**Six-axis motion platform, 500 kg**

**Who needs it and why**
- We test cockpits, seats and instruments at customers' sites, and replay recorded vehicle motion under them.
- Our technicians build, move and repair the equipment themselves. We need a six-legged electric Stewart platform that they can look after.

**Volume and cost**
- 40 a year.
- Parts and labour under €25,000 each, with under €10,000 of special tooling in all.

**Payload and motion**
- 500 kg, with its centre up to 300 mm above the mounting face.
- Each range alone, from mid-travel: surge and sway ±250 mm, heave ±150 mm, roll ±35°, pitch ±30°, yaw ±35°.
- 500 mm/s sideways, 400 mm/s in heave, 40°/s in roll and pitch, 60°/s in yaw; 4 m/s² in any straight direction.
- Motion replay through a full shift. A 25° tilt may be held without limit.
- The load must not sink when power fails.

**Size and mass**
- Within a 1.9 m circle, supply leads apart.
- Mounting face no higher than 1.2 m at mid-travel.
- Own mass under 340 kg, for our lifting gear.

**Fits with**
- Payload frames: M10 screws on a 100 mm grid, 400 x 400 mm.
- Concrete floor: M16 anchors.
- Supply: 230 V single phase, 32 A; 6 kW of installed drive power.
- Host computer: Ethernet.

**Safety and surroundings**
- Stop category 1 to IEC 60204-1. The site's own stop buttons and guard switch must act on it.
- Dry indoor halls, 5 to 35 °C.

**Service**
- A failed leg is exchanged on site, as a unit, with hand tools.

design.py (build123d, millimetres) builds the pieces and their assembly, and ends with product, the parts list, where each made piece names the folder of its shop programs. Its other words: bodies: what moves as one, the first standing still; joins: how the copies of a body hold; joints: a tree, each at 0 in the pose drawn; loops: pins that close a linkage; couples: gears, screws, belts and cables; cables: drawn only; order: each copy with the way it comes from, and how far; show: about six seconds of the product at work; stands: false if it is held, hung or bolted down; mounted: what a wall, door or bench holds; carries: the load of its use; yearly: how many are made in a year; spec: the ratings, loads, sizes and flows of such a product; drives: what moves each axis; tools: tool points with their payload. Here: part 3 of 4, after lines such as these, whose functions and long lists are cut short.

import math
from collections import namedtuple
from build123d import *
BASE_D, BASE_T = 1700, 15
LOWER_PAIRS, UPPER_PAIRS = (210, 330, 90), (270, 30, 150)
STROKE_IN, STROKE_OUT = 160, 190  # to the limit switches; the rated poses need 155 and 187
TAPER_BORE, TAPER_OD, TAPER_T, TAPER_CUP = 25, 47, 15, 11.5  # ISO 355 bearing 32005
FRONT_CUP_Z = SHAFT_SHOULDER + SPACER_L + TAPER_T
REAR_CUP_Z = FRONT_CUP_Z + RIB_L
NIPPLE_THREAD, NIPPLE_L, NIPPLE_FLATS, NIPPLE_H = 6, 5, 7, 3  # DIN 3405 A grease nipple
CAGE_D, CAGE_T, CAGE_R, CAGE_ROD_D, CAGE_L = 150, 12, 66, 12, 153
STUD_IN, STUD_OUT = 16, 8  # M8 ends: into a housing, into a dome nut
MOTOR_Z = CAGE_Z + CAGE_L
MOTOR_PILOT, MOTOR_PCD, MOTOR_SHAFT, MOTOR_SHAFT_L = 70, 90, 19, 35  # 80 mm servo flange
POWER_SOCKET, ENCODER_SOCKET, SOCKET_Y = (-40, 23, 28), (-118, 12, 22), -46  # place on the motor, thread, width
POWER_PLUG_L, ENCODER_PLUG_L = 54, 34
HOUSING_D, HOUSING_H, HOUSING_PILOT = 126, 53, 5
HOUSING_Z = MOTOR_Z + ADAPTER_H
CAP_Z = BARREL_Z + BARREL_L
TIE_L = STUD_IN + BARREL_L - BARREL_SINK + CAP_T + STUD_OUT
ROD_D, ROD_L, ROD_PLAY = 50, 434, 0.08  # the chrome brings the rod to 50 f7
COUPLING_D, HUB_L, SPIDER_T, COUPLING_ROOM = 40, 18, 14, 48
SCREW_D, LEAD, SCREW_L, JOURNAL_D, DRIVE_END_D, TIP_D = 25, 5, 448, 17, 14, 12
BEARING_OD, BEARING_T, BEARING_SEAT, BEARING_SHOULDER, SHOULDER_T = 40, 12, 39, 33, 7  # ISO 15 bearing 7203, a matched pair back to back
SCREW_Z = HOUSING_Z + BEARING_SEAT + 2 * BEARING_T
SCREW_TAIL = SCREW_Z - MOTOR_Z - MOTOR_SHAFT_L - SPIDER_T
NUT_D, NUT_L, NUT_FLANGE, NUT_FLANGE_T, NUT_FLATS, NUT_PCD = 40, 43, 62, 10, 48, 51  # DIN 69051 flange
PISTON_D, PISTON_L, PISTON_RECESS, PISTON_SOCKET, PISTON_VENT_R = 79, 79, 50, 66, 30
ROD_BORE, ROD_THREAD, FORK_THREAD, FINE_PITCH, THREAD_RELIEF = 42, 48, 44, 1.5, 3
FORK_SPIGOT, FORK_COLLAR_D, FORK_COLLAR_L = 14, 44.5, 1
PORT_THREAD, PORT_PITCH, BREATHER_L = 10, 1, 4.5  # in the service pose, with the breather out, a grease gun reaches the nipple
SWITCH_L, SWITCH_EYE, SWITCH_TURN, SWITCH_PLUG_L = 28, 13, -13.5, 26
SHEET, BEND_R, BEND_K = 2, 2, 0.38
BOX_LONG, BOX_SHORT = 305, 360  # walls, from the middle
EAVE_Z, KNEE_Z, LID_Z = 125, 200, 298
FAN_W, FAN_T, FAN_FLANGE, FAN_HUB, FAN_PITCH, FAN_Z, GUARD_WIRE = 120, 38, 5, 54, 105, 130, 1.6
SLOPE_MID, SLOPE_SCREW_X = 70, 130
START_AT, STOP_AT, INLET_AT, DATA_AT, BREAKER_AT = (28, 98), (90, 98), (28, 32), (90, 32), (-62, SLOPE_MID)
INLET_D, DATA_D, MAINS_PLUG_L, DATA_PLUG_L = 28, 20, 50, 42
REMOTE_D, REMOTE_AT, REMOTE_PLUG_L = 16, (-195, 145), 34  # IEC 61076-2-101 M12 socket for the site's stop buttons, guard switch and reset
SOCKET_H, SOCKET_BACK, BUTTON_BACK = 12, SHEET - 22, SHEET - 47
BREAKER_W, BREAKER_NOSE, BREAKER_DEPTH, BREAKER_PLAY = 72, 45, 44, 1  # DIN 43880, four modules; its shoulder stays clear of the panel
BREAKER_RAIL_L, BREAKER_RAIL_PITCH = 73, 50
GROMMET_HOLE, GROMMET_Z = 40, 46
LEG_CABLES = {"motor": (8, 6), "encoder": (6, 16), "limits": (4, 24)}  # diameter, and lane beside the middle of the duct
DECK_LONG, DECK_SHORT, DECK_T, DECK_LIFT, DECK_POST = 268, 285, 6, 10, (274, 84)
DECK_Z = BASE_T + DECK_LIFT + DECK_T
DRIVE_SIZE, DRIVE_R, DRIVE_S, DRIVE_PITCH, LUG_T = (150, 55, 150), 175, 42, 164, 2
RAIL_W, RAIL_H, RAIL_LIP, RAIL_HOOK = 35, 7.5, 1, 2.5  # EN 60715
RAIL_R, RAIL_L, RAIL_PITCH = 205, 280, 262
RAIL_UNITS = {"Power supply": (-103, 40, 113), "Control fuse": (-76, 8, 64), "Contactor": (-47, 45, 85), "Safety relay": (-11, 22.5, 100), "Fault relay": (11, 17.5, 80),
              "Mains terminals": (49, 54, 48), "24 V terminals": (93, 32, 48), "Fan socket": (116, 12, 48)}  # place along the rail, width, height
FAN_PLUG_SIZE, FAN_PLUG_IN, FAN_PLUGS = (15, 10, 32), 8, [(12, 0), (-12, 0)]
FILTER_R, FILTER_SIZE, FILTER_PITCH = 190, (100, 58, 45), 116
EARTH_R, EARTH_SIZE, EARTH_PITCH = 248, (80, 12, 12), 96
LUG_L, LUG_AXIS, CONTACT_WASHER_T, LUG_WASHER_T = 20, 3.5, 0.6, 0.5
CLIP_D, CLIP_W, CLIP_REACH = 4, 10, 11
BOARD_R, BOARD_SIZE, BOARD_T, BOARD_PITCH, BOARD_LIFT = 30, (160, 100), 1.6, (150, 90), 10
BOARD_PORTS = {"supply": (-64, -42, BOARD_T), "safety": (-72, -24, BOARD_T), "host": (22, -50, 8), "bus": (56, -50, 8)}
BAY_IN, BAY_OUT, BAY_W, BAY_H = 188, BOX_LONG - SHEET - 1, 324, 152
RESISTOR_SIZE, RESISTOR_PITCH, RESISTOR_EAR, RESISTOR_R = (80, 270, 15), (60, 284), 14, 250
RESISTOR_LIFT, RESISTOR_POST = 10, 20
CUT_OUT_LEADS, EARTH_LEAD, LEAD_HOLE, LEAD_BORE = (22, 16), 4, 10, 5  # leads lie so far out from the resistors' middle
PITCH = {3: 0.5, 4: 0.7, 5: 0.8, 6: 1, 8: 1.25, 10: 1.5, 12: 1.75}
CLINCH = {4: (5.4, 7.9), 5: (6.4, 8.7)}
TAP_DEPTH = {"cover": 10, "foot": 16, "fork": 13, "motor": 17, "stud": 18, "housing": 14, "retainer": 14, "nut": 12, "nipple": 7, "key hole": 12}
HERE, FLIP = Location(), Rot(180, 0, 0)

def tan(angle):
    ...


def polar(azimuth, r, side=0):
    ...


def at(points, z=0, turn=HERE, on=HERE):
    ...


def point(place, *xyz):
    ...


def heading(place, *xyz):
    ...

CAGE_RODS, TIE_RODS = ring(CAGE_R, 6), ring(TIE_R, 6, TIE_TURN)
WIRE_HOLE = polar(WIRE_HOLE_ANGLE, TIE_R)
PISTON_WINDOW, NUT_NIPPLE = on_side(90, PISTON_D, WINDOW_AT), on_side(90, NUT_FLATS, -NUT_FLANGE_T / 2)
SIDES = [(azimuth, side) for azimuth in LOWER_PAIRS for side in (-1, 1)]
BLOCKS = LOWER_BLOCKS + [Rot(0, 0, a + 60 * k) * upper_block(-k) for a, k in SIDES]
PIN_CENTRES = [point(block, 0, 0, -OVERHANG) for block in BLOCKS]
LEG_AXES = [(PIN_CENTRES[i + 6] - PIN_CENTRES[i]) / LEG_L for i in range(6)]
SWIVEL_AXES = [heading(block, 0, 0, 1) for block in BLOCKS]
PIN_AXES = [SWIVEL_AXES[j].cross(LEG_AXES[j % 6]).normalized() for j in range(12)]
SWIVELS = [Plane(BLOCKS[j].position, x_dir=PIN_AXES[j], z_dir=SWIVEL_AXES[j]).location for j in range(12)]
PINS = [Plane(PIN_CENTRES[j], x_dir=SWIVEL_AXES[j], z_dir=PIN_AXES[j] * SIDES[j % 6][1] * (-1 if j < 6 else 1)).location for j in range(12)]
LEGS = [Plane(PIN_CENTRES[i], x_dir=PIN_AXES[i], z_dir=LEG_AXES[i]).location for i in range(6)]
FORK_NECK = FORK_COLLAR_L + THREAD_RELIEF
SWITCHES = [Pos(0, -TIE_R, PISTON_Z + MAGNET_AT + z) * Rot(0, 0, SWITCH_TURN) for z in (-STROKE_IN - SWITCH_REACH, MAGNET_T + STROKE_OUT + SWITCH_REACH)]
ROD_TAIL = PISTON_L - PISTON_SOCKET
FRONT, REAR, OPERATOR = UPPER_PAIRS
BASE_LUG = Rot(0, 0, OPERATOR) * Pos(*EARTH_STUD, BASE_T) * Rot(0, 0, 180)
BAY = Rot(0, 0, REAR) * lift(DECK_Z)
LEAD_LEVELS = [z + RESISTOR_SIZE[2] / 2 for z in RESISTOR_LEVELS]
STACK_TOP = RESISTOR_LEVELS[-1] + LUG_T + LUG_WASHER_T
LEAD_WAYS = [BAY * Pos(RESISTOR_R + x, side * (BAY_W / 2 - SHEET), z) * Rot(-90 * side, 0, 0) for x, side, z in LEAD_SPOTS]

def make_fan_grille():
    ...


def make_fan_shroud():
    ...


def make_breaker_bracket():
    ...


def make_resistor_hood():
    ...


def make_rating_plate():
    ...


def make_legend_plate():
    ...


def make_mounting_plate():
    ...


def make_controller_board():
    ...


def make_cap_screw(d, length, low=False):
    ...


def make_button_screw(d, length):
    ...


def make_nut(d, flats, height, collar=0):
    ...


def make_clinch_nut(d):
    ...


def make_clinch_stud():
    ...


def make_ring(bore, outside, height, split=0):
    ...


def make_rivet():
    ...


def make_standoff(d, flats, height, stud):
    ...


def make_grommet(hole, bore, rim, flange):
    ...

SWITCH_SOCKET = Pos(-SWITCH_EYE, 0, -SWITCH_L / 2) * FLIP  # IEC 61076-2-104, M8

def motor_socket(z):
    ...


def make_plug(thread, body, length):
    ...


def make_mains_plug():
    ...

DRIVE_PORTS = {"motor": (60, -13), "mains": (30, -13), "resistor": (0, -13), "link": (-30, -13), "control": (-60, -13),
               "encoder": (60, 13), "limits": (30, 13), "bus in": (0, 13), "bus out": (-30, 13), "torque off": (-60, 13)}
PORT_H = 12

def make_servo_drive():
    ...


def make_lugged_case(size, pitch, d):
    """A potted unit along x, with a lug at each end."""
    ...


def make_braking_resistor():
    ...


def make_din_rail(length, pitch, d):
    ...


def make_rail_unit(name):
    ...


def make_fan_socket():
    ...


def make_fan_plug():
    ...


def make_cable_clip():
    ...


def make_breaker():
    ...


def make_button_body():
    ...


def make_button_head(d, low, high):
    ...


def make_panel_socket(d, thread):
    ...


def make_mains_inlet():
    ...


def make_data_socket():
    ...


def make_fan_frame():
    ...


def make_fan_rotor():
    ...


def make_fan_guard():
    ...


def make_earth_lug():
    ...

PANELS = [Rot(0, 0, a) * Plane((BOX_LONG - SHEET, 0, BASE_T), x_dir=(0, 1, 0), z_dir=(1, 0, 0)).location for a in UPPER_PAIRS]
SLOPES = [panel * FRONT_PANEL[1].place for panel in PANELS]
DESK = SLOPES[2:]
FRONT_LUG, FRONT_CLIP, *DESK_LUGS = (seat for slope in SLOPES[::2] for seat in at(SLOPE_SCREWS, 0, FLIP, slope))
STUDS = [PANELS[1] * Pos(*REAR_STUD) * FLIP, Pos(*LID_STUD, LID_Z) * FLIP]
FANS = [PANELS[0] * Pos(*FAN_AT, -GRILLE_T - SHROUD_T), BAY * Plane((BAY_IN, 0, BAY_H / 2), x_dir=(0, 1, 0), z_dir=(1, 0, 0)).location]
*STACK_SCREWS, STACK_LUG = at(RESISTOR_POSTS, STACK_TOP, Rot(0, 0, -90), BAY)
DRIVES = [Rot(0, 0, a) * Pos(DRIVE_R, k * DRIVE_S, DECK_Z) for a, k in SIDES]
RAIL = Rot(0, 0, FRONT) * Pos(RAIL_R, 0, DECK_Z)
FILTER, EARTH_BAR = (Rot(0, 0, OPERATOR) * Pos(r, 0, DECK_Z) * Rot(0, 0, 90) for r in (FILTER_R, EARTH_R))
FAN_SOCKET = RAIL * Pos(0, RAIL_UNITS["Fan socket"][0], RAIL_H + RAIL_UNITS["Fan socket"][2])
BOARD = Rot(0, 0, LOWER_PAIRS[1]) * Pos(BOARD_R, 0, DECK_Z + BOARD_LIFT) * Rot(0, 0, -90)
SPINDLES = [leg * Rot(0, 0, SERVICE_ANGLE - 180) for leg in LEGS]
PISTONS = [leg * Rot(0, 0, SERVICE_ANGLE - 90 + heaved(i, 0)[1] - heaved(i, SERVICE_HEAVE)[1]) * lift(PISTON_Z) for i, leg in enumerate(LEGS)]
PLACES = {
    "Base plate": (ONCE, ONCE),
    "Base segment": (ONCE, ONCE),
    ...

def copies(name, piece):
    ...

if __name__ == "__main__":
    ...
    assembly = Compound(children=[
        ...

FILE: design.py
        *copies("Fan frame", make_fan_frame()),  # Fan frame
        *copies("Fan rotor", make_fan_rotor()),  # Fan rotor
        *copies("Fan shroud", make_fan_shroud()),  # Fan shroud
        *copies("Fan grille", make_fan_grille()),  # Fan grille
        *copies("Grille screw", make_button_screw(4, 25)),  # Grille screw
        *copies("Fan screw", make_button_screw(4, 16)),  # Fan screw
        *copies("Guard screw", make_button_screw(4, 16)),  # Guard screw
        *copies("Fan guard", make_fan_guard()),  # Fan guard
        *copies("Fan nut", make_nut(4, 7, 3.2, 1.8)),  # Fan nut
        *copies("Fan plug", make_fan_plug()),  # Fan plug
        *copies("Earth stud", make_clinch_stud()),  # Earth stud
        *copies("Stud lug", make_earth_lug()),  # Stud lug
        *copies("Stud nut", make_nut(4, 7, 3.2, 1.8)),  # Stud nut
        *copies("Resistor standoff", make_standoff(4, 7, RESISTOR_LIFT, 8)),  # Resistor standoff
        *copies("Braking resistor", make_braking_resistor()),  # Braking resistor
        *copies("Resistor washer", make_ring(4.3, 8, LUG_WASHER_T)),  # Resistor washer
        *copies("Resistor spacer", make_standoff(4, 7, RESISTOR_POST, 8)),  # Resistor spacer
        *copies("Resistor lug", make_earth_lug()),  # Resistor lug
        *copies("Resistor screw", make_button_screw(4, 12)),  # Resistor screw
        *copies("Resistor hood", make_resistor_hood()),  # Resistor hood
        *copies("Hood grommet", make_grommet(LEAD_HOLE, LEAD_BORE, 13, 2)),  # Hood grommet
        *copies("Hood screw", make_button_screw(5, 8)),  # Hood screw
        *copies("Slope screw", make_button_screw(4, 12)),  # Slope screw
        *copies("Slope nut", make_nut(4, 7, 3.2, 1.8)),  # Slope nut
        *copies("Cable clip", make_cable_clip()),  # Cable clip
        *copies("Rating plate", make_rating_plate()),  # Rating plate
        *copies("Rivet", make_rivet()),  # Rivet
        *copies("Legend plate", make_legend_plate()),  # Legend plate
        *copies("Lug washer", make_ring(4.3, 8, LUG_WASHER_T)),  # Lug washer
        *copies("Panel lug", make_earth_lug()),  # Panel lug
        *copies("Base lug", make_earth_lug()),  # Base lug
        *copies("Earth screw", make_button_screw(4, 12)),  # Earth screw
        *copies("Circuit breaker", make_breaker()),  # Circuit breaker
        *copies("Breaker rail", make_din_rail(BREAKER_RAIL_L, BREAKER_RAIL_PITCH, CLINCH[4][0])),  # Breaker rail
        *copies("Breaker rail nut", make_clinch_nut(4)),  # Breaker rail nut
        *copies("Breaker rail screw", make_button_screw(4, 8)),  # Breaker rail screw
        *copies("Breaker bracket", make_breaker_bracket()),  # Breaker bracket
        *copies("Bracket nut", make_clinch_nut(4)),  # Bracket nut
        *copies("Bracket screw", make_button_screw(4, 8)),  # Bracket screw
        *copies("Emergency stop button", make_button_body()),  # Emergency stop button
        *copies("Emergency stop head", make_button_head(36, 17, 31)),  # Emergency stop head
        *copies("Start button", make_button_body()),  # Start button
        *copies("Start button head", make_button_head(26, 15, 21)),  # Start button head
        *copies("Button nut", make_nut(22, 27, 5)),  # Button nut
        *copies("Mains inlet", make_mains_inlet()),  # Mains inlet
        *copies("Inlet screw", make_button_screw(3, 12)),  # Inlet screw
        *copies("Inlet nut", make_nut(3, 5.5, 2.4, 1.6)),  # Inlet nut
        *copies("Mains plug", make_mains_plug()),  # Mains plug
        *copies("Data socket", make_data_socket()),  # Data socket
        *copies("Socket nut", make_nut(DATA_D, 24, 3)),  # Socket nut
        *copies("Data plug", make_plug(16, 24, DATA_PLUG_L)),  # Data plug
        *copies("Remote stop socket", make_panel_socket(REMOTE_D, 12)),  # Remote stop socket
        *copies("Remote socket nut", make_nut(REMOTE_D, 19, 3)),  # Remote socket nut
        *copies("Remote stop plug", make_plug(12, 16, REMOTE_PLUG_L)),  # Remote stop plug
        *copies("Plate standoff", make_standoff(5, 8, DECK_LIFT, 8)),  # Plate standoff
        *copies("Mounting plate", make_mounting_plate()),  # Mounting plate
        *copies("Plate screw", make_button_screw(5, 12)),  # Plate screw
        *copies("Servo drive", make_servo_drive()),  # Servo drive
        *copies("Mains filter", make_lugged_case(FILTER_SIZE, FILTER_PITCH, 5)),  # Mains filter
        *copies("Earth bar", make_lugged_case(EARTH_SIZE, EARTH_PITCH, 5)),  # Earth bar
        *copies("DIN rail", make_din_rail(RAIL_L, RAIL_PITCH, 6.2)),  # DIN rail
        *copies("Mounting screw", make_button_screw(5, 8)),  # Mounting screw
        *copies("Rail screw", make_button_screw(5, 8)),  # Rail screw
        *copies("Power supply", make_rail_unit("Power supply")),  # Power supply
        *copies("Control fuse", make_rail_unit("Control fuse")),  # Control fuse
        *copies("Contactor", make_rail_unit("Contactor")),  # Contactor
        *copies("Safety relay", make_rail_unit("Safety relay")),  # Safety relay
        *copies("Fault relay", make_rail_unit("Fault relay")),  # Fault relay
        *copies("Mains terminals", make_rail_unit("Mains terminals")),  # Mains terminals
        *copies("24 V terminals", make_rail_unit("24 V terminals")),  # 24 V terminals
        *copies("Fan socket", make_fan_socket()),  # Fan socket
        *copies("Board standoff", make_standoff(3, 5.5, BOARD_LIFT, 6)),  # Board standoff
        *copies("Controller board", make_controller_board()),  # Controller board
        *copies("Board screw", make_cap_screw(3, 6)),  # Board screw
    ])


def of(i, *pieces):
    """The names of the copies of these pieces in their frame number i."""
    return [f"{name}-{i * len(PLACES[name][1]) + k + 1}" for name in pieces for k in range(len(PLACES[name][1]))]


def made(name, material, finish, *threads):
    return {name: {"folder": name.lower().replace(" ", "_"), "material": material, "finish": finish, **({"threads": list(threads)} if threads else {})}}

def unit(name, material, finish, grams, *threads, **more):
    return {"bought": name, "material": material, "finish": finish, "grams": grams, **({"threads": list(threads)} if threads else {}), **more}


def standard(name, finish, *pieces):
    return {piece: {"bought": name, "finish": finish} for piece in pieces}


def thread(male, d, pitch, start, end, place=HERE):
    return {"male": male, "d": d, "pitch": pitch, "from": list(point(place, 0, 0, start)), "to": list(point(place, 0, 0, end))}


ALUMINIUM, C45, DC01, STAINLESS = "aluminium 6061-T6", "steel C45", "steel DC01", "stainless steel 303"
BLACK, BLACKENED, ANODISED, BRIGHT = "black paint", "blackened steel", "black anodised", "stainless steel"
MOTOR = "AC servo motor 80 mm flange, 230 V, 1 kW, 3.18 N m at 3000 rpm, 300% overload, 6000 rpm at most, with shaft seal, 24 V spring brake 8 N m and 23-bit absolute encoder"
BALL_SCREW = "ball screw and nut 25 x 5, end deflectors for 6000 rpm, thread 440 long, 16 kN, axial play 0.02 at most, ends machined to order"
TAPER, ANGULAR = "taper roller bearing 32005, 25 x 47 x 15", "angular contact ball bearing 7203 B-2RS, sealed, 17 x 40 x 12, matched in pairs (DB) with light preload"
FAN, STOP = "cabinet fan 120 x 38, 24 V 7 W, 185 m3/h, 90 Pa", "emergency stop button 22 mm, 36 mm head, twist release, 2 NC"
START, LUG = "push button 22 mm, momentary, raised, 1 NO, lit 24 V", "tubular earth cable lug, 6 mm2, for M4"
HUB_THREAD = Pos(0, 0, -HUB_L / 2) * Rot(0, -90, 0)
PIECES = {
    **made("Base plate", ALUMINIUM, BLACK),
    **made("Base segment", ALUMINIUM, BLACK),
    **made("Top plate", ALUMINIUM, BLACK),
    **made("Wedge pad", ALUMINIUM, ANODISED),
    **made("Joint block", ALUMINIUM, ANODISED),
    **made("Block cover", ALUMINIUM, ANODISED),
    **made("Swivel shaft", "alloy steel 42CrMo4", BLACKENED),
    **made("Bearing spacer", "mild steel S235", BLACKENED),
    **made("Cross pin", "case-hardening steel 16MnCr5", "ground steel"),
    **made("Lower fork", C45, "nickel"),
    **made("Upper fork", C45, "nickel", thread(True, FORK_THREAD, FINE_PITCH, -FORK_SPIGOT, -FORK_NECK)),
    **made("Cage plate", ALUMINIUM, "aluminium"),
    **made("Cage rod", STAINLESS, BRIGHT, thread(True, 8, PITCH[8], CAGE_L + 2.5, CAGE_L + STUD_IN), thread(True, 8, PITCH[8], -CAGE_T - STUD_OUT, -2.5)),
    **made("Motor housing", ALUMINIUM, ANODISED, *[thread(False, 8, PITCH[8], 0, TAP_DEPTH["stud"], p) for p in at(CAGE_RODS)]),
    **made("Bearing housing", ALUMINIUM, ANODISED, *[thread(False, 8, PITCH[8], 0, -TAP_DEPTH["stud"], p) for p in at(TIE_RODS, HOUSING_H)]),
    **made("Bearing retainer", C45, BLACKENED),
    **made("Buffer", "rubber NBR", "black rubber"),
    **made("Barrel", "aluminium 6063-T6", "#9db9cc anodised aluminium"),
    **made("Tie rod", STAINLESS, BRIGHT, thread(True, 8, PITCH[8], 0, STUD_IN), thread(True, 8, PITCH[8], TIE_L - STUD_IN, TIE_L)),  # a stud: the end of its thread sets its depth
    **made("Front cap", ALUMINIUM, ANODISED),
    **made("Timing ring", STAINLESS, BRIGHT),
    **made("Piston", ALUMINIUM, "aluminium", thread(False, ROD_THREAD, FINE_PITCH, PISTON_SOCKET + THREAD_RELIEF, PISTON_L)),
    **made("Push rod", C45, "chrome", thread(True, ROD_THREAD, FINE_PITCH, 0, ROD_TAIL - 1), thread(False, FORK_THREAD, FINE_PITCH, ROD_L - FORK_SPIGOT, ROD_L)),
    **made("Tip guide", "acetal (POM)", "white plastic"),
    **made("End wall", DC01, BLACK),
    **made("Cable duct", DC01, BLACK),
    **made("Cable grip", "rubber NBR", "black rubber"),
    **made("Front panel", DC01, BLACK),
    **made("Rear panel", DC01, BLACK),
    **made("Operator panel", DC01, BLACK),
    **made("Lid", DC01, "light grey paint"),
    **made("Breaker bracket", "galvanised steel DX51D", "zinc steel"),
    **made("Rating plate", "aluminium 5052-H32", "aluminium"),
    **made("Mounting plate", ALUMINIUM, "aluminium"),
    **made("Controller board", "FR4", "green"),
    **made("Legend plate", "aluminium 5052-H32", "aluminium"),
    **made("Resistor hood", "galvanised steel DX51D", "zinc steel"),
    **made("Fan grille", "stainless steel 304", BRIGHT),
    **made("Fan shroud", ALUMINIUM, "aluminium"),
    **standard("ISO4762 M8x30", BLACKENED, "Block screw"),
    **standard("ISO4762 M8x25", BLACKENED, "Pad screw"),
    **standard("ISO4762 M6x25", BLACKENED, "Motor screw", "Housing screw"),
    **standard("ISO4762 M6x16", BLACKENED, "Fork screw"),
    **standard("ISO4762 M3x6", BRIGHT, "Board screw"),
    **standard("ISO4762 M4x12", BLACKENED, "Cover screw"),
    **standard("ISO10642 M5x20", BLACKENED, "Retainer screw", "Barrel screw"),
    **standard("ISO7380 M6x10", BRIGHT, "Blanking screw"),
    **standard("ISO7380 M6x10", BLACKENED, "Key hole screw"),
    **standard("ISO7380 M5x12", BRIGHT, "Wall screw", "Duct screw", "Plate screw"),
    **standard("ISO7380 M5x8", BRIGHT, "Panel screw", "Mounting screw", "Rail screw", "Hood screw"),
    **standard("ISO7380 M4x12", BRIGHT, "Slope screw", "Earth screw", "Resistor screw"),
    **standard("ISO7380 M4x8", BRIGHT, "Bracket screw", "Breaker rail screw"),
    **standard("ISO7380 M4x16", BRIGHT, "Fan screw", "Guard screw"),
    **standard("ISO7380 M4x25", BRIGHT, "Grille screw"),
    **standard("ISO7380 M3x12", BRIGHT, "Inlet screw"),
    **standard("ISO4026 M5x10", BLACKENED, "Hub set screw"),
    **standard("DIN1587 M8", BRIGHT, "Cage nut", "Tie nut"),
    **standard("ISO7040 M12", BRIGHT, "Pin nut"),
    **standard("ISO10511 M4", BRIGHT, "Fan nut", "Slope nut", "Stud nut"),
    **standard("ISO10511 M3", BRIGHT, "Inlet nut"),
    **standard("STUD M4x10", BLACKENED, "Earth stud"),
    **standard("ISO7089 M12", BRIGHT, "Pin washer"),
    **standard("CLINCH M5", "zinc steel", "Wall nut", "Ledge nut"),
    **standard("CLINCH M4", "zinc steel", "Bracket nut", "Breaker rail nut"),
    **standard("RIVET 3x3", "aluminium", "Rivet"),
    **{name: unit("slotted spring dowel ISO 8752, 6 x 20", "spring steel", BLACKENED, 2.7) for name in ("Pad dowel", "Block dowel")},
    "Swivel seal": unit("radial lip seal DIN 3760, 35 x 50 x 7, NBR", "rubber", "black rubber", 14),
    "Swivel bearing outer ring": unit(TAPER, "bearing steel 100Cr6", "ground steel", 36),
    "Swivel bearing inner ring": unit(TAPER, "bearing steel 100Cr6", "ground steel", 74),
    "Swivel locknut": unit("self-locking slotted nut M25 x 1.5, 38 x 7", "steel", "steel", 28, thread(False, TAPER_BORE, FINE_PITCH, 0, 7)),
    "Needle bearing": unit("drawn cup needle bearing HK1614-RS, one seal, 16 x 22 x 14", "bearing steel 100Cr6", "bright steel", 13),
    "Thrust washer": unit("bronze thrust washer 16 x 30 x 1.5", "phosphor bronze", "bronze", 6.6),
    **{name: unit("flush grease nipple DIN 3405 A, M6 x 1", "steel", "zinc steel", 1.8, thread(True, NIPPLE_THREAD, PITCH[NIPPLE_THREAD], 0, -NIPPLE_L))
       for name in ("Pin grease nipple", "Nut grease nipple")},
    "Breather": unit("breather with sintered bronze filter, M10 x 1", "brass", "nickel", 6, thread(True, PORT_THREAD, PORT_PITCH, 0, -BREATHER_L)),
    "Servo motor": unit(MOTOR, "aluminium", BLACK, 2700, *[thread(False, d, 1, 0, -9, motor_socket(z)) for z, d, width in (POWER_SOCKET, ENCODER_SOCKET)]),
    "Motor rotor": unit(MOTOR, "steel", "steel", 1000),
    "Motor key": unit("parallel key DIN6885 A 6 x 6 x 20, steel C45", C45, "bright steel", 5.3),
    "Screw key": unit("parallel key DIN6885 A 5 x 5 x 16, steel C45", C45, "bright steel", 2.9),
    "Power plug": unit("keyed servo power plug M23, 6 pins, 630 V, 30 A", "zinc", "black plastic", 110, thread(True, POWER_SOCKET[1], 1, -8, 0)),
    "Encoder plug": unit("keyed cable plug M12 A, 8 pins, shielded, 30 V, 2 A", "PA6", "black plastic", 14, thread(True, 12, 1, -8, 0)),
    "Motor hub": unit("claw coupling hub 40 mm, bore 19 with keyway, 17 N m", "aluminium", "aluminium", 52, thread(False, 5, PITCH[5], MOTOR_SHAFT / 2, COUPLING_D / 2, HUB_THREAD)),
    "Screw hub": unit("claw coupling hub 40 mm, bore 14 with keyway, 17 N m", "aluminium", "aluminium", 59, thread(False, 5, PITCH[5], DRIVE_END_D / 2, COUPLING_D / 2, HUB_THREAD)),
    "Coupling spider": unit("coupling spider 40 mm, polyurethane 98 Shore A, 17 N m", "TPU", "red plastic", 10),
    "Screw locknut": unit("self-locking slotted nut M17 x 1, 28 x 7", "steel", "steel", 19, thread(False, JOURNAL_D, 1, 0, 7)),
    "Screw bearing outer ring": unit(ANGULAR, "bearing steel 100Cr6", "ground steel", 34),
    "Screw bearing inner ring": unit(ANGULAR, "bearing steel 100Cr6", "ground steel", 31),
    "Ball screw": unit(BALL_SCREW, "bearing steel", "bright steel", 1620, thread(True, SCREW_D, LEAD, 8, SCREW_L), thread(True, JOURNAL_D, 1, HUB_L + 1 - SCREW_TAIL, 2 - 2 * BEARING_T)),
    "Ball nut": unit(BALL_SCREW, "bearing steel", "grey steel", 340, thread(False, SCREW_D, LEAD, -NUT_FLANGE_T, NUT_L - NUT_FLANGE_T),
                     thread(False, NIPPLE_THREAD, PITCH[NIPPLE_THREAD], 0, -TAP_DEPTH["nipple"], NUT_NIPPLE)),
    "Tip circlip": unit("shaft circlip DIN 471 12 x 1, groove 11.5 x 1.1", "spring steel", BLACKENED, 0.5, flexible=True),
    "Limit switch": unit("magnetic cylinder switch 24 V, with socket and clip for an 8 mm tie rod", "PA6", "black plastic", 15, thread(False, 8, 1, 0, -9, SWITCH_SOCKET)),
    "Limit plug": unit("keyed cable plug M8 A, 4 pins, 30 V, 3 A", "PA6", "black plastic", 4, thread(True, 8, 1, -8, 0)),
    "Rod wiper": unit("rod wiper seal 50 x 58 x 5, press-in, nbr", "rubber", "black rubber", 6),
    "Rod bush": unit("wrapped composite bush 50 x 55 x 20, ISO 3547, self-lubricating PTFE and bronze lining", "steel", "grey steel", 62),
    "Piston screw": unit("low-head socket screw DIN 7984 M6 x 20", "steel", BLACKENED, 6, thread(True, 6, PITCH[6], 0, -20)),
    "Wear ring": unit("split piston guide ring 80 x 77 x 14.7, clip-on", "acetal (POM)", "white plastic", 8, flexible=True),
    "Magnet ring": unit("bonded NdFeB piston magnet, half ring 78.6 x 74 x 25, magnetised radially", "NdFeB", "dark grey", 41),
    "Grommet": unit("rubber grommet for a 40 mm hole, 40 x 32, 2 mm panel", "rubber", "black rubber", 7, flexible=True),
    "Wall washer": unit("serrated earthing washer DIN 6798 A, 5.3 x 10 x 0.6", "spring steel", "zinc steel", 0.3),
    **{name: unit("serrated earthing washer DIN 6798 A, 4.3 x 8 x 0.5", "spring steel", "zinc steel", 0.15) for name in ("Lug washer", "Resistor washer")},
    "Hood grommet": unit("silicone grommet for a 10 mm hole, 10 x 5, 2 mm panel", "silicone", "red rubber", 0.7, flexible=True),
    "Cable clip": unit("P-clip 4 mm, band 10 wide, plastic-coated steel, M4", "steel", "black plastic", 3),
    "Thumb screw": unit("knurled thumb screw M5 x 10, head 15 x 15", "steel", "black plastic", 6, thread(True, 5, PITCH[5], 0, -10)),
    "Fan frame": unit(FAN, "PBT-GF30", "black plastic", 170),
    "Fan rotor": unit(FAN, "PBT-GF30", "dark grey plastic", 120),
    "Fan guard": unit("wire finger guard for a 120 mm frame", "steel", "chrome", 35),
    "Braking resistor": unit("flat aluminium-housed braking resistor 270 x 80 x 15, 47 ohm, 250 W in free air, with bare ears, 200 C thermal cut-out and PTFE leads", "aluminium", "aluminium", 680),
    **{name: unit(LUG, "copper", "tin", 3) for name in ("Panel lug", "Base lug", "Stud lug", "Resistor lug")},
    "Circuit breaker": unit("clip-on rail residual-current circuit breaker and main switch, 2 poles, 230 V, C32, 30 mA type F", "PA6 V0", "white plastic", 380),
    "Emergency stop button": unit(STOP, "PA6", "black plastic", 42, thread(True, 22, 1.5, -13, 0)),
    "Emergency stop head": unit(STOP, "PA6", "red plastic", 14),
    "Start button": unit(START, "PA6", "black plastic", 42, thread(True, 22, 1.5, -13, 0)),
    "Start button head": unit(START, "PC", "green plastic", 4),
    "Button nut": unit("panel nut M22 x 1.5", "PA6", "grey plastic", 2, thread(False, 22, 1.5, 0, 5)),
    "Mains inlet": unit("keyed circular panel inlet 28 mm with square flange, 3 pins, 250 V, 32 A", "zinc", "nickel", 80, thread(False, 22, 1, 3, 12)),
    "Mains plug": unit("keyed circular cable plug with cord grip, 3 contacts, 250 V, 32 A", "zinc", "nickel", 90, thread(True, 22, 1, -8, 0)),
    "Data socket": unit("sealed RJ45 panel socket, 20 mm, with tethered dust cap", "PA6", "black plastic", 20, thread(True, DATA_D, 1.5, -12, 0), thread(False, 16, 1, 3, 12)),
    "Socket nut": unit("hex lock nut M20x1.5, 24 across flats, 3 high", "brass", "nickel", 4.5, thread(False, DATA_D, 1.5, 0, 3)),
    "Data plug": unit("sealed RJ45 cable plug with cord grip", "PA6", "black plastic", 18, thread(True, 16, 1, -8, 0)),
    "Remote stop socket": unit("keyed panel socket M12 A, 8 pins, 30 V, 2 A", "brass", "nickel", 25, thread(True, REMOTE_D, 1.5, -12, 0), thread(False, 12, 1, 3, 12)),
    "Remote socket nut": unit("hex lock nut M16x1.5, 19 across flats, 3 high", "brass", "nickel", 2.8, thread(False, REMOTE_D, 1.5, 0, 3)),
    "Remote stop plug": unit("keyed cable plug M12 A, 8 pins, 30 V, 2 A, wired on site", "PA6", "black plastic", 14, thread(True, 12, 1, -8, 0)),
    "Plate standoff": unit("brass spacer bolt M5 x 10, stud 8", "brass", "brass", 4.7, thread(True, 5, PITCH[5], 0, -8), thread(False, 5, PITCH[5], DECK_LIFT, 2)),
    **{name: unit(f"steel spacer bolt M4 x {height}, stud 8", "steel", "zinc steel", grams, thread(True, 4, PITCH[4], 0, -8), thread(False, 4, PITCH[4], height, 2))
       for name, height, grams in (("Resistor standoff", RESISTOR_LIFT, 3.3), ("Resistor spacer", RESISTOR_POST, 5.7))},
    "Board standoff": unit("brass spacer bolt M3 x 10, stud 6", "brass", "brass", 2.2, thread(True, 3, PITCH[3], 0, -6), thread(False, 3, PITCH[3], BOARD_LIFT, 4)),
    "Servo drive": unit("EtherCAT servo drive 230 V, 1 kW, 7.6 A, 23 A peak, with safe torque off, quick-stop input, dynamic brake, chopper, brake output and plugs", "aluminium", "dark grey plastic", 1300),
    "Mains filter": unit("mains filter 250 V, 36 A", "steel", "zinc steel", 480),
    "Earth bar": unit("earth terminal bar, 10 ways, 10 mm2", "brass", "brass", 85),
    "DIN rail": unit("top-hat rail EN 60715 35 x 7.5, 280 long", "steel", "zinc steel", 99),
    "Breaker rail": unit("top-hat rail EN 60715 35 x 7.5, 73 long, cut and punched to order", "steel", "zinc steel", 27),
    "Power supply": unit("clip-on rail power supply 230 V to 24 V, 240 W, 10 A", "aluminium", "aluminium", 620),
    "Control fuse": unit("clip-on rail double-deck fuse terminal L and N, 250 V, fuse 4 A", "PA6 V0", "grey plastic", 30),
    "Contactor": unit("clip-on rail contactor 230 V, 40 A, coil 24 V, with mirror contact", "PA6 V0", "grey plastic", 380),
    "Safety relay": unit("clip-on rail safety relay 24 V, two channels, monitored reset, 6 A contacts: two instant, two delayed 0.5 s", "PA6 V0", "yellow plastic", 235),
    "Fault relay": unit("clip-on rail relay, coil 24 V 30 mA with diode, two force-guided 6 A contacts", "PA6 V0", "grey plastic", 90),
    "Fan socket": unit("clip-on rail plug terminal 24 V, 6 A, two keyed 2-pin sockets, bridged to its neighbour", "PA6 V0", "blue plastic", 35),
    "Fan plug": unit("keyed terminal plug, 2 pins, 24 V, 6 A", "PA6 V0", "green plastic", 6),
    "Mains terminals": unit("clip-on rail distribution terminal block L, N, PE, 500 V, 57 A, with six 10 A fuses", "PA6 V0", "grey plastic", 160),
    "24 V terminals": unit("clip-on rail distribution terminal block 24 V, 24 A, with one 6 A and two 4 A fuses", "PA6 V0", "blue plastic", 90),
}

BLOCK_PIECES = ("Joint block", "Block screw", "Block dowel", "Block cover", "Cover screw", "Swivel seal", "Swivel bearing outer ring")
SWIVEL_PIECES = ("Swivel shaft", "Swivel bearing inner ring", "Bearing spacer", "Swivel locknut", "Needle bearing", "Thrust washer")
PIN_PIECES = ("Cross pin", "Pin grease nipple", "Pin washer", "Pin nut")
CYLINDER_PIECES = ("Barrel", "Lower fork", "Fork screw", "Cage plate", "Cage rod", "Cage nut", "Servo motor", "Motor screw", "Power plug", "Encoder plug",
                   "Motor housing", "Housing screw", "Bearing housing", "Screw bearing outer ring", "Bearing retainer", "Retainer screw", "Buffer",
                   "Key hole screw", "Barrel screw", "Breather", "Tie rod", "Limit switch", "Limit plug", "Front cap", "Rod bush", "Rod wiper", "Tie nut")
SPINDLE_PIECES = ("Ball screw", "Motor rotor", "Motor key", "Motor hub", "Coupling spider", "Screw hub", "Hub set screw", "Screw key", "Screw locknut",
                  "Screw bearing inner ring", "Tip guide", "Tip circlip")
ROD_PIECES = ("Push rod", "Ball nut", "Nut grease nipple", "Piston screw", "Piston", "Wear ring", "Magnet ring", "Timing ring", "Upper fork")
MOTOR_TORQUE, SCREW_EFFICIENCY = 3.18, 0.9
MOTOR_OVERLOAD = 2.5  # the drives' torque limit, 19 A
MOTOR_RPM = 5760  # the drives' speed limit: full heave asks 5630, at under 600 W; above 3000 the lasting thrust falls at 1 kW, to 1.9 kN
THRUST = 2000 * math.pi * SCREW_EFFICIENCY / LEAD  # newtons for each newton metre

# The controller keeps the platform within 300 surge and sway, 170 heave, 40 roll, 35 pitch and 43 yaw, and within less when they are mixed.
# A leg gives 3.6 kN lasting and 9 kN at peak, and its brake holds 10 kN. With 500 kg it carries 1.1 kN at rest; at 40 roll, the worst pose, it carries
# 3.5 kN with the load's centre 100 above the top face, 5 kN at 300 and 6.6 kN at 500.
# The tilt that may be held for good is 40, 30 and 25 degrees at these heights; more may last some seconds.
# Past its switch a leg has 20 mm inward and 16 outward before the buffer. With 829 kg to stop, torque falling above 3000 rpm and 5 ms of delay, it takes 18 and 14
# from full speed. The switch stays open for 30 mm, so also on the squeezed buffer, and the drive then only runs back.
# The ranges below are each joint's own. Together they allow twisted poses, so the controller takes only platform poses, never single strokes, and refuses those that bring
# an upper fork within 62 degrees of its swivel; if a drive falls 2 mm behind, the board drops the fault relay, and all six ramp down.
bodies = {"frame": [], "platform": of(0, "Top plate", "Wedge pad", "Pad screw", "Pad dowel") + [c for j in range(6, 12) for c in of(j, *BLOCK_PIECES)]}
joints, loops, couples, drives = [], [], [], []
for i in range(6):
    n, low, high = i + 1, list(PIN_CENTRES[i]), list(PIN_CENTRES[i + 6])
    bodies |= {f"lower shaft {n}": of(i, *SWIVEL_PIECES), f"cylinder {n}": of(i, *CYLINDER_PIECES, *PIN_PIECES), f"spindle {n}": of(i, *SPINDLE_PIECES),
               f"rod {n}": of(i, *ROD_PIECES) + of(i + 6, *PIN_PIECES), f"upper shaft {n}": of(i + 6, *SWIVEL_PIECES)}
    joints += [  # the rod has no key: the two cardan joints hold it against the screw's torque
        {"name": f"lower swivel {n}", "type": "hinge", "on": "frame", "moves": f"lower shaft {n}", "at": low, "axis": list(SWIVEL_AXES[i]), "range": [-35, 35]},
        {"name": f"lower pin {n}", "type": "hinge", "on": f"lower shaft {n}", "moves": f"cylinder {n}", "at": low, "axis": list(PIN_AXES[i]), "range": [-30, 25]},
        {"name": f"leg {n}", "type": "turn-slide", "on": f"cylinder {n}", "moves": f"rod {n}", "at": list(point(LEGS[i], 0, 0, CAP_Z)), "axis": list(LEG_AXES[i]),
         "range": {"slide": [-STROKE_IN, STROKE_OUT]}},
        {"name": f"screw {n}", "type": "hinge", "on": f"cylinder {n}", "moves": f"spindle {n}", "at": list(point(LEGS[i], 0, 0, SCREW_Z)), "axis": list(LEG_AXES[i])},
        {"name": f"upper pin {n}", "type": "hinge", "on": f"rod {n}", "moves": f"upper shaft {n}", "at": high, "axis": list(PIN_AXES[i + 6]), "range": [-45, 55]}]
    if i:
        loops += [{"between": [f"upper shaft {n}", "platform"], "at": list(point(BLOCKS[i + 6], 0, 0, z)), "axis": list(SWIVEL_AXES[i + 6])}
                  for z in (FRONT_CUP_Z - TAPER_T / 2, REAR_CUP_Z + TAPER_T / 2)]  # one at each taper bearing; the pair is a hinge like upper swivel 1
    else:
        joints.append({"name": "upper swivel 1", "type": "hinge", "on": "upper shaft 1", "moves": "platform", "at": high, "axis": list(SWIVEL_AXES[6]), "range": [-55, 55]})
    # the rod's own twist moves it up to 0.8 mm more, which the controller corrects
    couples.append({"follows": f"screw {n}", "drive": f"leg {n}.slide", "ratio": -360 / LEAD, "between": of(i, "Ball screw", "Ball nut"), "unit": True})
    drives.append({"joint": f"leg {n}.slide", "by": of(i, "Servo motor", "Motor rotor"), "rated": int(MOTOR_TORQUE * THRUST), "peak": int(MOTOR_OVERLOAD * MOTOR_TORQUE * THRUST),
                   "speed": MOTOR_RPM * LEAD / 60, "brake": True})
for name, head in (("stop button", "Emergency stop head"), ("start button", "Start button head")):  # the stop latches and is freed by a twist
    bodies[name] = of(0, head)
    joints.append({"name": name, "type": "slide", "on": "frame", "moves": name, "at": list((DESK[0] * PLACES[head][1][0]).position), "axis": list(heading(DESK[0], 0, 0, -1)), "range": [0, 5]})
for k, seat in enumerate(FANS):
    bodies[f"fan {k + 1}"] = of(k, "Fan rotor")
    joints.append({"name": f"fan {k + 1}", "type": "hinge", "on": "frame", "moves": f"fan {k + 1}", "at": list(point(seat, 0, 0, -FAN_T / 2)), "axis": list(heading(seat, 0, 0, 1))})


def joined(how, names, to):
    return [[name, to, how] for name in names]


# Every screw and stud in a tapped hole, and every dome nut, is set with medium threadlocker; the joins do not list it
joins = [["Base segment-1", "Base plate-1", "weld"],  # MIG butt weld: the bevel is filled from below, then one run from above, both dressed flush
         *[[stud, panel, "press"] for stud, panel in zip(("Earth stud-1", "Earth stud-2"), of(0, "Rear panel", "Lid"))],
         ["Circuit breaker-1", "Breaker rail-1", "clamp"], *joined("press", of(0, "Breaker rail nut"), "Breaker rail-1"), *joined("press", of(0, "Fan plug"), "Fan socket-1"),
         *joined("press", of(0, "Pad dowel"), "Top plate-1"), *joined("press", of(0, "Bracket nut"), "Breaker bracket-1"), *joined("clamp", of(0, *RAIL_UNITS), "DIN rail-1"),
         *joined("glue", of(0, "Legend plate"), "Operator panel-1")]
for j in range(12):
    joins += joined("press", of(j, "Swivel seal", "Swivel bearing outer ring"), f"Joint block-{j + 1}") + joined("press", of(j, "Needle bearing"), f"Swivel shaft-{j + 1}")
    joins += joined("press", of(j, "Block dowel"), f"Joint block-{j + 1}")
for i in range(6):
    rear, front = of(i, "Buffer")
    joins += joined("press", of(i, "Rod bush", "Rod wiper"), f"Front cap-{i + 1}") + joined("clamp", of(i, "Limit switch"), of(i, "Tie rod")[4])
    joins += [[rear, *of(i, "Bearing housing"), "glue"], [front, *of(i, "Front cap"), "glue"], *joined("glue", of(i, "Magnet ring"), f"Piston-{i + 1}"),
              [*of(i, "Wear ring", "Piston"), "snap"], [*of(i, "Tip circlip", "Ball screw"), "snap"]]
    joins += joined("glue", of(i, "Piston", "Upper fork"), f"Push rod-{i + 1}")  # threads drawn up to their shoulders against a pin spanner in the rod, with threadlocker
for k, panel in enumerate(of(0, "Front panel", "Rear panel", "Operator panel")):
    joins += joined("press", of(k, "Ledge nut"), panel) + joined("press", of(k, "Wall nut"), f"End wall-{k + 1}")
    joins.append([f"Cable grip-{k + 1}", f"Cable duct-{k + 1}", "glue"])


# Wiring
def station(body, place, way):
    return [body, [round(v, 2) for v in place], [round(v, 4) for v in way.normalized()]]


def route(d, *spots, body="frame"):
    """Stations along straight runs between these corners, each bent to a radius of a little over three diameters."""
    ways = [(b - a).normalized() for a, b in zip(spots, spots[1:])]
    stations = [station(body, spots[0], ways[0])]
    for corner, before, after in zip(spots[1:], ways, ways[1:]):
        back = 3.3 * d * tan(before.get_angle(after) / 2)
        stations += [station(body, corner - before * back, before), station(body, corner + after * back, after)]
    return stations + [station(body, spots[-1], ways[-1])]


def wire(d, colour, *spots):
    return {"d": d, "finish": f"{colour} rubber", "through": route(d, *spots)}


def points(frame, *spots):
    return [point(frame, *spot) for spot in spots]


def level(spot, z):
    return Vector(spot.X, spot.Y, z)


def bridge(start, end, z):
    return start, level(start, z), level(end, z), end


def across(run, end):
    return *run, level(end, run[-1].Z), end


def past_drives(azimuth, z):
    return [Vector(*polar(azimuth, DRIVE_R + 93, k * 80), z) for k in (-1, 1)]


def port(i, name, along=0):
    return point(DRIVES[i] * Pos(along, 0), *DRIVE_PORTS[name], DRIVE_SIZE[2] + PORT_H)


def terminal(name, row, along=0):
    """A terminal on the inner shoulder (-1), the top (0) or the outer shoulder (1) of a unit on the rail."""
    middle, width, height = RAIL_UNITS[name]
    return point(RAIL, 35 * row, middle + along, RAIL_H + height - 12 * abs(row))


def leg_cable(i, name, on_leg, loop, eye, riser):
    """From a cylinder in a slack loop to the base, under the leg into the duct, through the grommet and up to its drive."""
    (azimuth, side), (d, lane) = SIDES[i], LEG_CABLES[name]

    def spot(r, aside, z):
        return Vector(*polar(azimuth, r, side * aside), z)

    floor, end = BASE_T + d / 2 + 0.5, port(i, name)
    inner, outer, cross = loop
    slack = [station("frame", spot(inner, outer - 50, 70), spot(0, 1, -0.9)), station("frame", spot((inner + cross) / 2, outer, floor + 6), spot(1, 0, -0.1))]
    laid = route(d, spot(cross, outer - 60, floor), spot(cross, lane, floor), spot(BOX_SHORT + 130, lane, floor), spot(BOX_SHORT + 30, eye[0], GROMMET_Z + eye[1]),
                 spot(riser[0], eye[0], GROMMET_Z + eye[1]), spot(riser[0], DRIVE_S + side * DRIVE_PORTS[name][1], riser[1]), level(end, riser[1]), end)
    return {"d": d, "finish": "black rubber", "through": route(d, *points(LEGS[i], *on_leg), body=f"cylinder {i + 1}") + slack + laid}


def leg_wiring(i):
    power, encoder = (points(motor_socket(MOTOR_Z + socket[0]), (0, 0, length), (0, 0, length + 8))
                      for socket, length in ((POWER_SOCKET, POWER_PLUG_L), (ENCODER_SOCKET, ENCODER_PLUG_L)))
    lower, upper = (points(switch * SWITCH_SOCKET, (0, 0, SWITCH_PLUG_L), (0, 0, SWITCH_PLUG_L + 3)) for switch in SWITCHES)
    between = points(LEGS[i], upper[0], point(SWITCHES[0], -SWITCH_EYE, 0, SWITCH_L / 2))  # the long arm of a Y lead, drawn as far as the lower switch
    limits = [*lower, (*WIRE_HOLE, HOUSING_Z + HOUSING_H - 10), (*WIRE_HOLE, MOTOR_Z - 24), (-20, -70, MOTOR_Z - 58), (-20, -80, MOTOR_Z - 62)]
    yield leg_cable(i, "motor", power, loop=(430, 205, 590), eye=(4.5, -7), riser=(290, 239))
    yield leg_cable(i, "encoder", encoder, loop=(480, 192, 581), eye=(10, -1), riser=(280, 229))
    yield leg_cable(i, "limits", limits, loop=(455, 184, 574), eye=(10, 5.5), riser=(300, 224))
    yield {"d": 4, "finish": "black rubber", "through": route(4, *between, body=f"cylinder {i + 1}")}


def drive_wiring():
    for i in range(6):
        yield wire(7, "grey", *bridge(terminal("Mains terminals", -1, 8.5 * i - 21), port(i, "mains"), 247 + 8 * i))
        yield wire(4.5, "blue", *bridge(terminal("24 V terminals", -1, 5 * i - 12.5), port(i, "control"), 217 + 5 * i))
    for i in range(3, 8):
        yield wire(5, "orange", *bridge(port(i % 6, "bus out"), port((i + 1) % 6, "bus in"), 212))
        yield wire(5, "white", *bridge(port(i % 6, "link", -6), port((i + 1) % 6, "link", 6), 212))
        yield wire(6, "yellow", *bridge(port(i % 6, "torque off", -6), port((i + 1) % 6, "torque off", 6), 225))
    relay = terminal("Safety relay", 0, -8)
    yield wire(6, "yellow", *across([relay, level(relay, 160), Vector(*polar(FRONT, 130), 218)], port(2, "torque off", -6)))


RESISTOR_WAYS = ((3, 232), (2, 250), (1, 262), (0, 268), (5, 256), (4, 244))  # for each resistor from the lowest up: its drive, and how high its twin lead crosses


def resistor_wiring():
    end, out = RESISTOR_SIZE[1] / 2, BAY_W / 2 + 18
    for k, (z, (i, over)) in enumerate(zip(LEAD_LEVELS, RESISTOR_WAYS)):
        riser = point(BAY, BAY_IN + 9 + 5 * k, -out, z)
        yield wire(4, "white", *points(BAY, (RESISTOR_R, -end, z), (RESISTOR_R, -out, z)), *bridge(riser, port(i, "resistor"), over))
    for k, (low, high) in enumerate(zip(LEAD_LEVELS, LEAD_LEVELS[1:])):  # the cut-outs, in series
        x = RESISTOR_R + CUT_OUT_LEADS[1 - k % 2]
        yield wire(2, "white", *points(BAY, (x, end, low), (x, end + 12, low), (x, end + 12, high), (x, end, high)))
    x = RESISTOR_R + CUT_OUT_LEADS[0]
    for k, (z, last) in enumerate(zip(LEAD_LEVELS[::5], (terminal("24 V terminals", 0, -6), terminal("Fault relay", -1, 5)))):
        y, over = out - 5 * k, BAY_H + 15 - 8 * k
        yield wire(2, "white", *across(points(BAY, (x, end, z), (x, y, z), (x, y, over), (40, 0, over)), last))


def mains_wiring():
    for k, colour in ((-1, "brown"), (1, "blue")):
        pin, pole, depth = (INLET_AT[0] + 6 * k, INLET_AT[1]), BREAKER_AT[0] - BREAKER_W / 4 + 9 * k, 5 * k - 60
        load = points(DESK[0], (pole, SLOPE_MID + 40, -25), (pole, SLOPE_MID + 60, -25), (pole, SLOPE_MID + 60, -70))
        line, filtered = points(FILTER, (-38, 10 * k, FILTER_SIZE[2]), (38, 10 * k, FILTER_SIZE[2]))
        yield wire(4, colour, *points(DESK[0], (*pin, SOCKET_BACK), (*pin, depth), (pole, 5, depth), (pole, 5, -25), (pole, SLOPE_MID - 40, -25)))
        yield wire(4, colour, *load, level(line, 120), line)
        yield wire(4, colour, *bridge(filtered, terminal("Contactor", -1, 10 * k), 206))
        yield wire(4, colour, *bridge(terminal("Contactor", 1, 10 * k), terminal("Mains terminals", 1, -10 * k), 149 - 2.5 * k))
    yield wire(8, "grey", *bridge(point(FILTER, 24, 0, FILTER_SIZE[2]), terminal("Control fuse", -1), 241))
    yield wire(5, "grey", *bridge(terminal("Control fuse", 0), terminal("Power supply", -1), 175))


def earth_wiring():
    rear, cover, front, left, right = (points(lug, (0, LUG_L, LUG_AXIS), (0, LUG_L + 20, LUG_AXIS)) for lug in (*STUDS, FRONT_LUG, *DESK_LUGS))
    inlet = points(DESK[0], *[(INLET_AT[0], INLET_AT[1] - 8, SOCKET_BACK - out) for out in (0, 20)])
    block, height = terminal("Mains terminals", 0), rear[1].Z
    base = points(BASE_LUG, (0, LUG_L, LUG_AXIS), (0, LUG_L + 20, LUG_AXIS), (0, LUG_L + 20, height - BASE_T))
    slack = [cover[0], *points(STUDS[1], (0, 80, LUG_AXIS), (0, 80, LID_Z - height))]  # long enough to lift the lid and undo its nut
    loop = [level(front[1], DECK_Z + 12), *points(RAIL, (60, -165, 12), (60, -165, height - DECK_Z))]
    stack = [point(STACK_LUG, 0, LUG_L, LUG_AXIS), *points(BAY, *[(RESISTOR_R + EARTH_LEAD, y, STACK_TOP + LUG_AXIS) for y in (RESISTOR_PITCH[1] / 2, BAY_W / 2 + 18)])]
    stack += past_drives(LOWER_PAIRS[2], stack[0].Z)
    runs = [front + loop + past_drives(LOWER_PAIRS[0], height)[::-1], left, [block, level(block, 130), Vector(0, 0, 130)], inlet, slack, base, right,
            stack, rear + past_drives(LOWER_PAIRS[2], height)]
    for k, run in enumerate(runs):
        end = point(EARTH_BAR, 8 * (k - 3.5), 0, EARTH_SIZE[2])
        yield wire(4, "green yellow", *run, level(end, height), end)


def fan_wiring():
    front, rear = (points(seat, *[(side * (FAN_W / 2 + out), 40, -FAN_FLANGE / 2) for out in (0, 28)]) for seat, side in zip(FANS, (1, -1)))
    near, far = points(FAN_SOCKET, *[(*spot, FAN_PLUG_SIZE[2]) for spot in FAN_PLUGS])
    clip = points(FRONT_CLIP, *[(CLIP_REACH, y, LUG_AXIS) for y in (25, -50)])
    loop = points(RAIL, (35, 165, 150), (35, 165, 40), (35, 135, 40))
    yield wire(CLIP_D, "black", *front, *clip, *loop[:2], *bridge(loop[2], near, near.Z + 20))
    yield wire(CLIP_D, "black", *across(rear + [Vector(*spot, rear[0].Z) for spot in (polar(REAR, 60, -20), polar(FRONT, 100, 25), polar(FRONT, 160, 110))], far))


def control_wiring():
    board, inward = {name: point(BOARD, *spot) for name, spot in BOARD_PORTS.items()}, heading(BOARD, 0, -30, 0)
    data = points(DESK[0], (*DATA_AT, SOCKET_BACK), (*DATA_AT, SOCKET_BACK - 40)) + [Vector(*polar(OPERATOR, 110), 150)]
    yield wire(5, "red", *bridge(terminal("Power supply", 1), terminal("24 V terminals", 1, -2), 158))
    for colour, lane in (("red", -8), ("red", -4), ("blue", 4)):  # 1.5 mm2 each: the brakes' supply, the relay's own, and its return
        aside = heading(RAIL, lane, 0, 0)
        yield wire(3, colour, *bridge(terminal("24 V terminals", 1, -12) + aside, terminal("Safety relay", 1, 5) + aside, 138))
    yield wire(3, "red", *bridge(terminal("Safety relay", 1, -5), terminal("Contactor", 1, 2), 138))
    yield wire(3, "yellow", *bridge(terminal("Safety relay", 1), terminal("Contactor", 1, -3), 142))
    yield wire(3, "yellow", *bridge(terminal("Safety relay", 0, 6), terminal("Fault relay", 0, 5), 152))
    remote = points(PANELS[1], (*REMOTE_AT, SOCKET_BACK), (*REMOTE_AT, SOCKET_BACK - 15))
    yield wire(5, "yellow", *across(remote + past_drives(LOWER_PAIRS[1], remote[0].Z)[::-1] + [level(point(RAIL, 15, 110), remote[0].Z)], terminal("Safety relay", 0)))
    yield wire(4, "red", *bridge(terminal("24 V terminals", 0, -12), board["supply"], 203))
    yield wire(3, "grey", *bridge(terminal("Safety relay", -1, 6), board["safety"] + heading(BOARD, 0, 4, 0), 150))
    yield wire(3, "grey", *bridge(terminal("Fault relay", -1, -4), board["safety"] + heading(BOARD, 0, -4, 0), 120))
    yield wire(5, "orange", *across(data, board["host"] + inward), board["host"])
    yield wire(5, "orange", board["bus"], *bridge(board["bus"] + inward, port(3, "bus in"), 218))
    for button, along in ((STOP_AT, -6), (START_AT, 0)):
        yield wire(5, "grey", *across(points(DESK[0], (*button, BUTTON_BACK), (*button, BUTTON_BACK - 20)), terminal("Safety relay", -1, along)))


def trailing_lead(d, plug, length, azimuths):
    """From a plug on the operator panel over the base to the floor."""
    lie = ((720, BASE_T + 8), (BASE_D / 2 + 15, BASE_T + 1), (1000, 0), (1100, 0))
    ground = [Vector(*polar(a, r), z + d / 2) for a, (r, z) in zip(azimuths, lie)]
    ways = [level(after - before, 0) for before, after in zip(ground[:1] + ground, ground[1:] + ground[-1:])]
    start = station("frame", point(DESK[0], *plug, SHEET + SOCKET_H + length), heading(DESK[0], 0, 0, 1))
    return {"d": d, "finish": "black rubber", "through": [start] + [station("frame", spot, way) for spot, way in zip(ground, ways)]}

# 230 V, 32 A: inlet, breaker, filter, contactor, six 10 A fuses, six drives; the power supply is fed ahead of the contactor through a 4 A fuse.
# The 6 kW are what is installed: lifting 500 kg at full speed takes 4.1 kW, which is 30 A at a power factor of 0.6, and 17 A rms over a cycle of full heave.
# 325 V link: chained through the six drives. Each drive switches its own 47 ohm resistor, 3 kW at 375 V: the six take the 14 kW of a stop from full speed, and 118 W each in full heave.
# Air comes in through 100 cm2 of holes in the lid, and over the drives. One fan blows 30 m3/h out through the front grille; the other blows 90 m3/h through the resistors' hood and out through the rear panel,
# 24 K warmer. The resistors then reach 150 C; they stand on steel spacers, 10 mm and more from any sheet, and their cut-outs open at 200 C.
# Earth: inlet, earth bar, then base, lid, the three long panels, the resistors, and by the terminals the mounting plate with the hood, drives and motors.
# The coat is masked under each lug; serrated washers bite into the front and operator panels, the end walls and the resistors' ears.
# 24 V, 10 A from the power supply: brakes (6 x 0.7 A) on a 6 A fuse; drive logic (6 x 0.4 A) on 4 A; fans (2 x 0.3 A), contactor coil (0.3 A), the two relays and board (0.3 A) on 4 A.
# Each motor (7.6 A, 19 A peak) and its brake hang on their drive by the 8 mm cable and a 30 A plug, the encoder by the 6 mm, both limit switches by the 4 mm.
# The yellow chain from the safety relay through all six drives carries the quick stop, two channels of safe torque off and the brakes' 24 V.
# Both channels of the relay run through the stop button, the remote socket, where the site's stop buttons and guard switch are wired in, and a contact of the fault relay.
# Stop category 1, IEC 60204-1: when a channel opens, the instant contacts give the quick stop and tell the board; the motors ramp down together in 0.1 s, 5.5 m/s2 at the platform,
# and the brakes close at rest. After 0.5 s the delayed contacts take away torque and brake supply, and drop the contactor. Only a power cut closes the brakes at speed.
# The fault relay's coil is fed through the resistors' cut-outs and the board's enable. Nothing in the two channels needs the contactor, so the machine resets with a dead link:
# the start button, or the site's reset through the remote socket, closes the relay if the contactor's mirror contact has closed.
# The board talks to the host by Ethernet and to the drives by an EtherCAT chain; it reads their state there, and heeds "ready" from 2 s after the relay has closed.
cables = [trailing_lead(13, INLET_AT, MAINS_PLUG_L, (168, 173, 179, 181)), trailing_lead(6, DATA_AT, DATA_PLUG_L, (157, 158, 161, 155)),
          *mains_wiring(), *earth_wiring(), *drive_wiring(), *resistor_wiring(), *fan_wiring(), *control_wiring(), *[cable for i in range(6) for cable in leg_wiring(i)]]


# Order of assembly
def put(names, frame=HERE, way=(0, 0, 1), travel=60):
    return {"put": names, "from": list(heading(frame, *way)), "travel": travel}


def led(names, frame, *moves):
    return {"put": names, "path": [list(heading(frame, *move)) for move in moves]}


def group(name, first, *steps):
    return {"group": name, "steps": [{"put": first}, *steps]}


ABOVE, BELOW = (0, 0, 1), (0, 0, -1)


def block_steps(j):
    frame, needles = SWIVELS[j], of(j, "Needle bearing")
    front, rear = zip(of(j, "Swivel bearing outer ring"), of(j, "Swivel bearing inner ring"))
    if heading(PINS[j], *ABOVE).dot(PIN_AXES[j]) < 0:
        needles.reverse()
    return group(f"joint {j + 1}", of(j, "Joint block"),
                 *[put(list(names), frame, BELOW, 100) for names in (front, of(j, "Swivel seal"), of(j, "Bearing spacer"), of(j, "Swivel shaft"))],
                 put(list(rear), frame),
                 *[put(of(j, name), frame) for name in ("Swivel locknut", "Block cover", "Cover screw")],
                 *[put([needle], frame, (1, 0, 0)) for needle in needles])


def leg_steps(i):
    n, frame, spindle = i + 1, LEGS[i], SPINDLES[i]

    def over(name, travel=60):
        return put(of(i, name), frame, ABOVE, travel)

    def under(name, travel=60):
        return put(of(i, name), frame, BELOW, travel)

    def pinned(j, way):
        return [put([f"@joint {j + 1}"], frame, way, 120), put(of(j, "Thrust washer"), frame, way), put(of(j, "Cross pin"), PINS[j], BELOW, 90),
                put(of(j, "Pin washer"), PINS[j]), put(of(j, "Pin nut"), PINS[j]), put(of(j, "Pin grease nipple"), PINS[j], BELOW, 15)]

    rear, front = of(i, "Buffer")
    motor_set, screw_set = of(i, "Hub set screw")
    return [
        block_steps(i), block_steps(i + 6),
        group(f"cap {n}", of(i, "Front cap"), under("Rod bush"), over("Rod wiper"), put([front], frame, BELOW)),
        group(f"fork {n}", of(i, "Upper fork"), under("Timing ring")),
        group(f"screw {n}", of(i, "Ball screw", "Ball nut"), put(of(i, "Nut grease nipple"), PISTONS[i], (0, 1, 0)), over("Piston", 300), under("Piston screw"), over("Wear ring", 300),
              *[put([half], PISTONS[i], (0, way, 0)) for half, way in zip(of(i, "Magnet ring"), (1, -1))],
              over("Tip guide"), over("Tip circlip"), over("Push rod", 260), put([f"@cap {n}"], frame, ABOVE, 250), put([f"@fork {n}"], frame)),
        group(f"hub {n}", of(i, "Screw hub"), put([screw_set], spindle, (-1, 0, 0))),
        group(f"motor {n}", of(i, "Servo motor", "Motor rotor"), put(of(i, "Motor key"), spindle, (1, 0, 0)), over("Motor hub"), put([motor_set], spindle, (-1, 0, 0)), over("Coupling spider")),
        group(f"foot {n}", of(i, "Cage plate"), under("Lower fork"), over("Fork screw")),
        group(f"leg {n}", of(i, "Bearing housing"),
              *[put(list(rings), frame) for rings in zip(of(i, "Screw bearing outer ring"), of(i, "Screw bearing inner ring"))],
              over("Bearing retainer"), over("Retainer screw"), put([rear], frame), over("Tie rod"), over("Barrel", 530), put(of(i, "Barrel screw"), spindle, (-1, 0, 0)),
              *[put([switch], frame, ABOVE, 460) for switch in of(i, "Limit switch")],
              put([f"@screw {n}"], frame, ABOVE, 550), over("Tie nut"), put(of(i, "Breather"), spindle, (-1, 0, 0)),
              under("Screw locknut"), led(of(i, "Screw key"), spindle, (6, 0, 0), (0, 0, -50)),
              put([f"@hub {n}"], frame, BELOW), put(of(i, "Key hole screw"), spindle, (-1, 0, 0)),
              under("Motor housing"), under("Housing screw"), put([f"@motor {n}"], frame, BELOW, 70), under("Motor screw", 170),
              under("Cage rod"), put([f"@foot {n}"], frame, BELOW), under("Cage nut"),
              *pinned(i, BELOW), *pinned(i + 6, ABOVE))]


def fan_steps(k, screws):
    wall = FANS[k]
    steps = [put(of(k, "Fan frame", "Fan rotor"), wall, BELOW), put(of(k, "Fan guard"), wall, BELOW)]
    for screw, nut, seat in zip(of(0, screws) + of(k, "Guard screw"), of(k, "Fan nut"), PLACES["Fan nut"][1]):
        steps += [put([screw], wall * seat, BELOW, 30), led([nut], wall, heading(seat, 0, 0, 10), (seat.position.X, 0, 0))]
    return steps


def bay_steps():
    """The resistors are stacked on the mounting plate; their leads are drawn through the grommets as the hood comes down."""
    tiers = [put(of(k, name)) for k in range(6) for name in ("Braking resistor", "Resistor washer", "Resistor spacer")][:-1]
    grommets = [put([grommet], way, ABOVE, 20) for grommet, way in zip(of(0, "Hood grommet"), LEAD_WAYS)]
    return [put(of(0, "Resistor standoff")), *tiers, put(of(0, "Resistor lug")), put(of(0, "Resistor screw")),
            group("hood", of(0, "Resistor hood"), *grommets, *fan_steps(1, "Fan screw")), put(["@hood"], travel=200), put(of(0, "Hood screw"), travel=200)]


def panel_steps(k, name):
    wall, slope = PANELS[k], SLOPES[k]
    *desk_lugs, front_lug = of(0, "Panel lug")

    def screwed(i, under_nuts):
        return [put(of(i, "Lug washer"), slope), put(of(i, "Slope screw"), slope), put(under_nuts, slope, BELOW), put(of(i, "Slope nut"), slope, BELOW)]

    if name == "Front panel":
        steps = [put(of(0, "Rating plate"), slope), put(of(0, "Rivet"), slope), *screwed(0, [front_lug, "Cable clip-1"]),
                 put(of(0, "Fan grille"), wall, BELOW), put(of(0, "Fan shroud"), wall, BELOW), *fan_steps(0, "Grille screw")]
    elif name == "Rear panel":
        steps = [put(of(0, "Remote stop socket"), wall), put(of(0, "Remote socket nut"), wall, BELOW),
                 put(of(0, "Earth stud"), wall), put(of(0, "Stud lug"), wall, BELOW), put(of(0, "Stud nut"), wall, BELOW)]
    else:
        steps = [*screwed(1, desk_lugs), put(["@bracket"], slope, BELOW), put(of(0, "Bracket screw"), slope),
                 put(of(0, "Emergency stop button", "Emergency stop head"), slope), put(of(0, "Start button", "Start button head"), slope),
                 put(of(0, "Mains inlet", "Data socket", "Legend plate"), slope), put(of(0, "Inlet screw"), slope),
                 put(of(0, "Button nut", "Inlet nut", "Socket nut"), slope, BELOW)]
    return [group(name.lower(), of(0, name), put(of(k, "Ledge nut"), HERE, BELOW, 10), *steps),
            put([f"@{name.lower()}"], wall, ABOVE, 200), put(of(k, "Panel screw"), wall)]
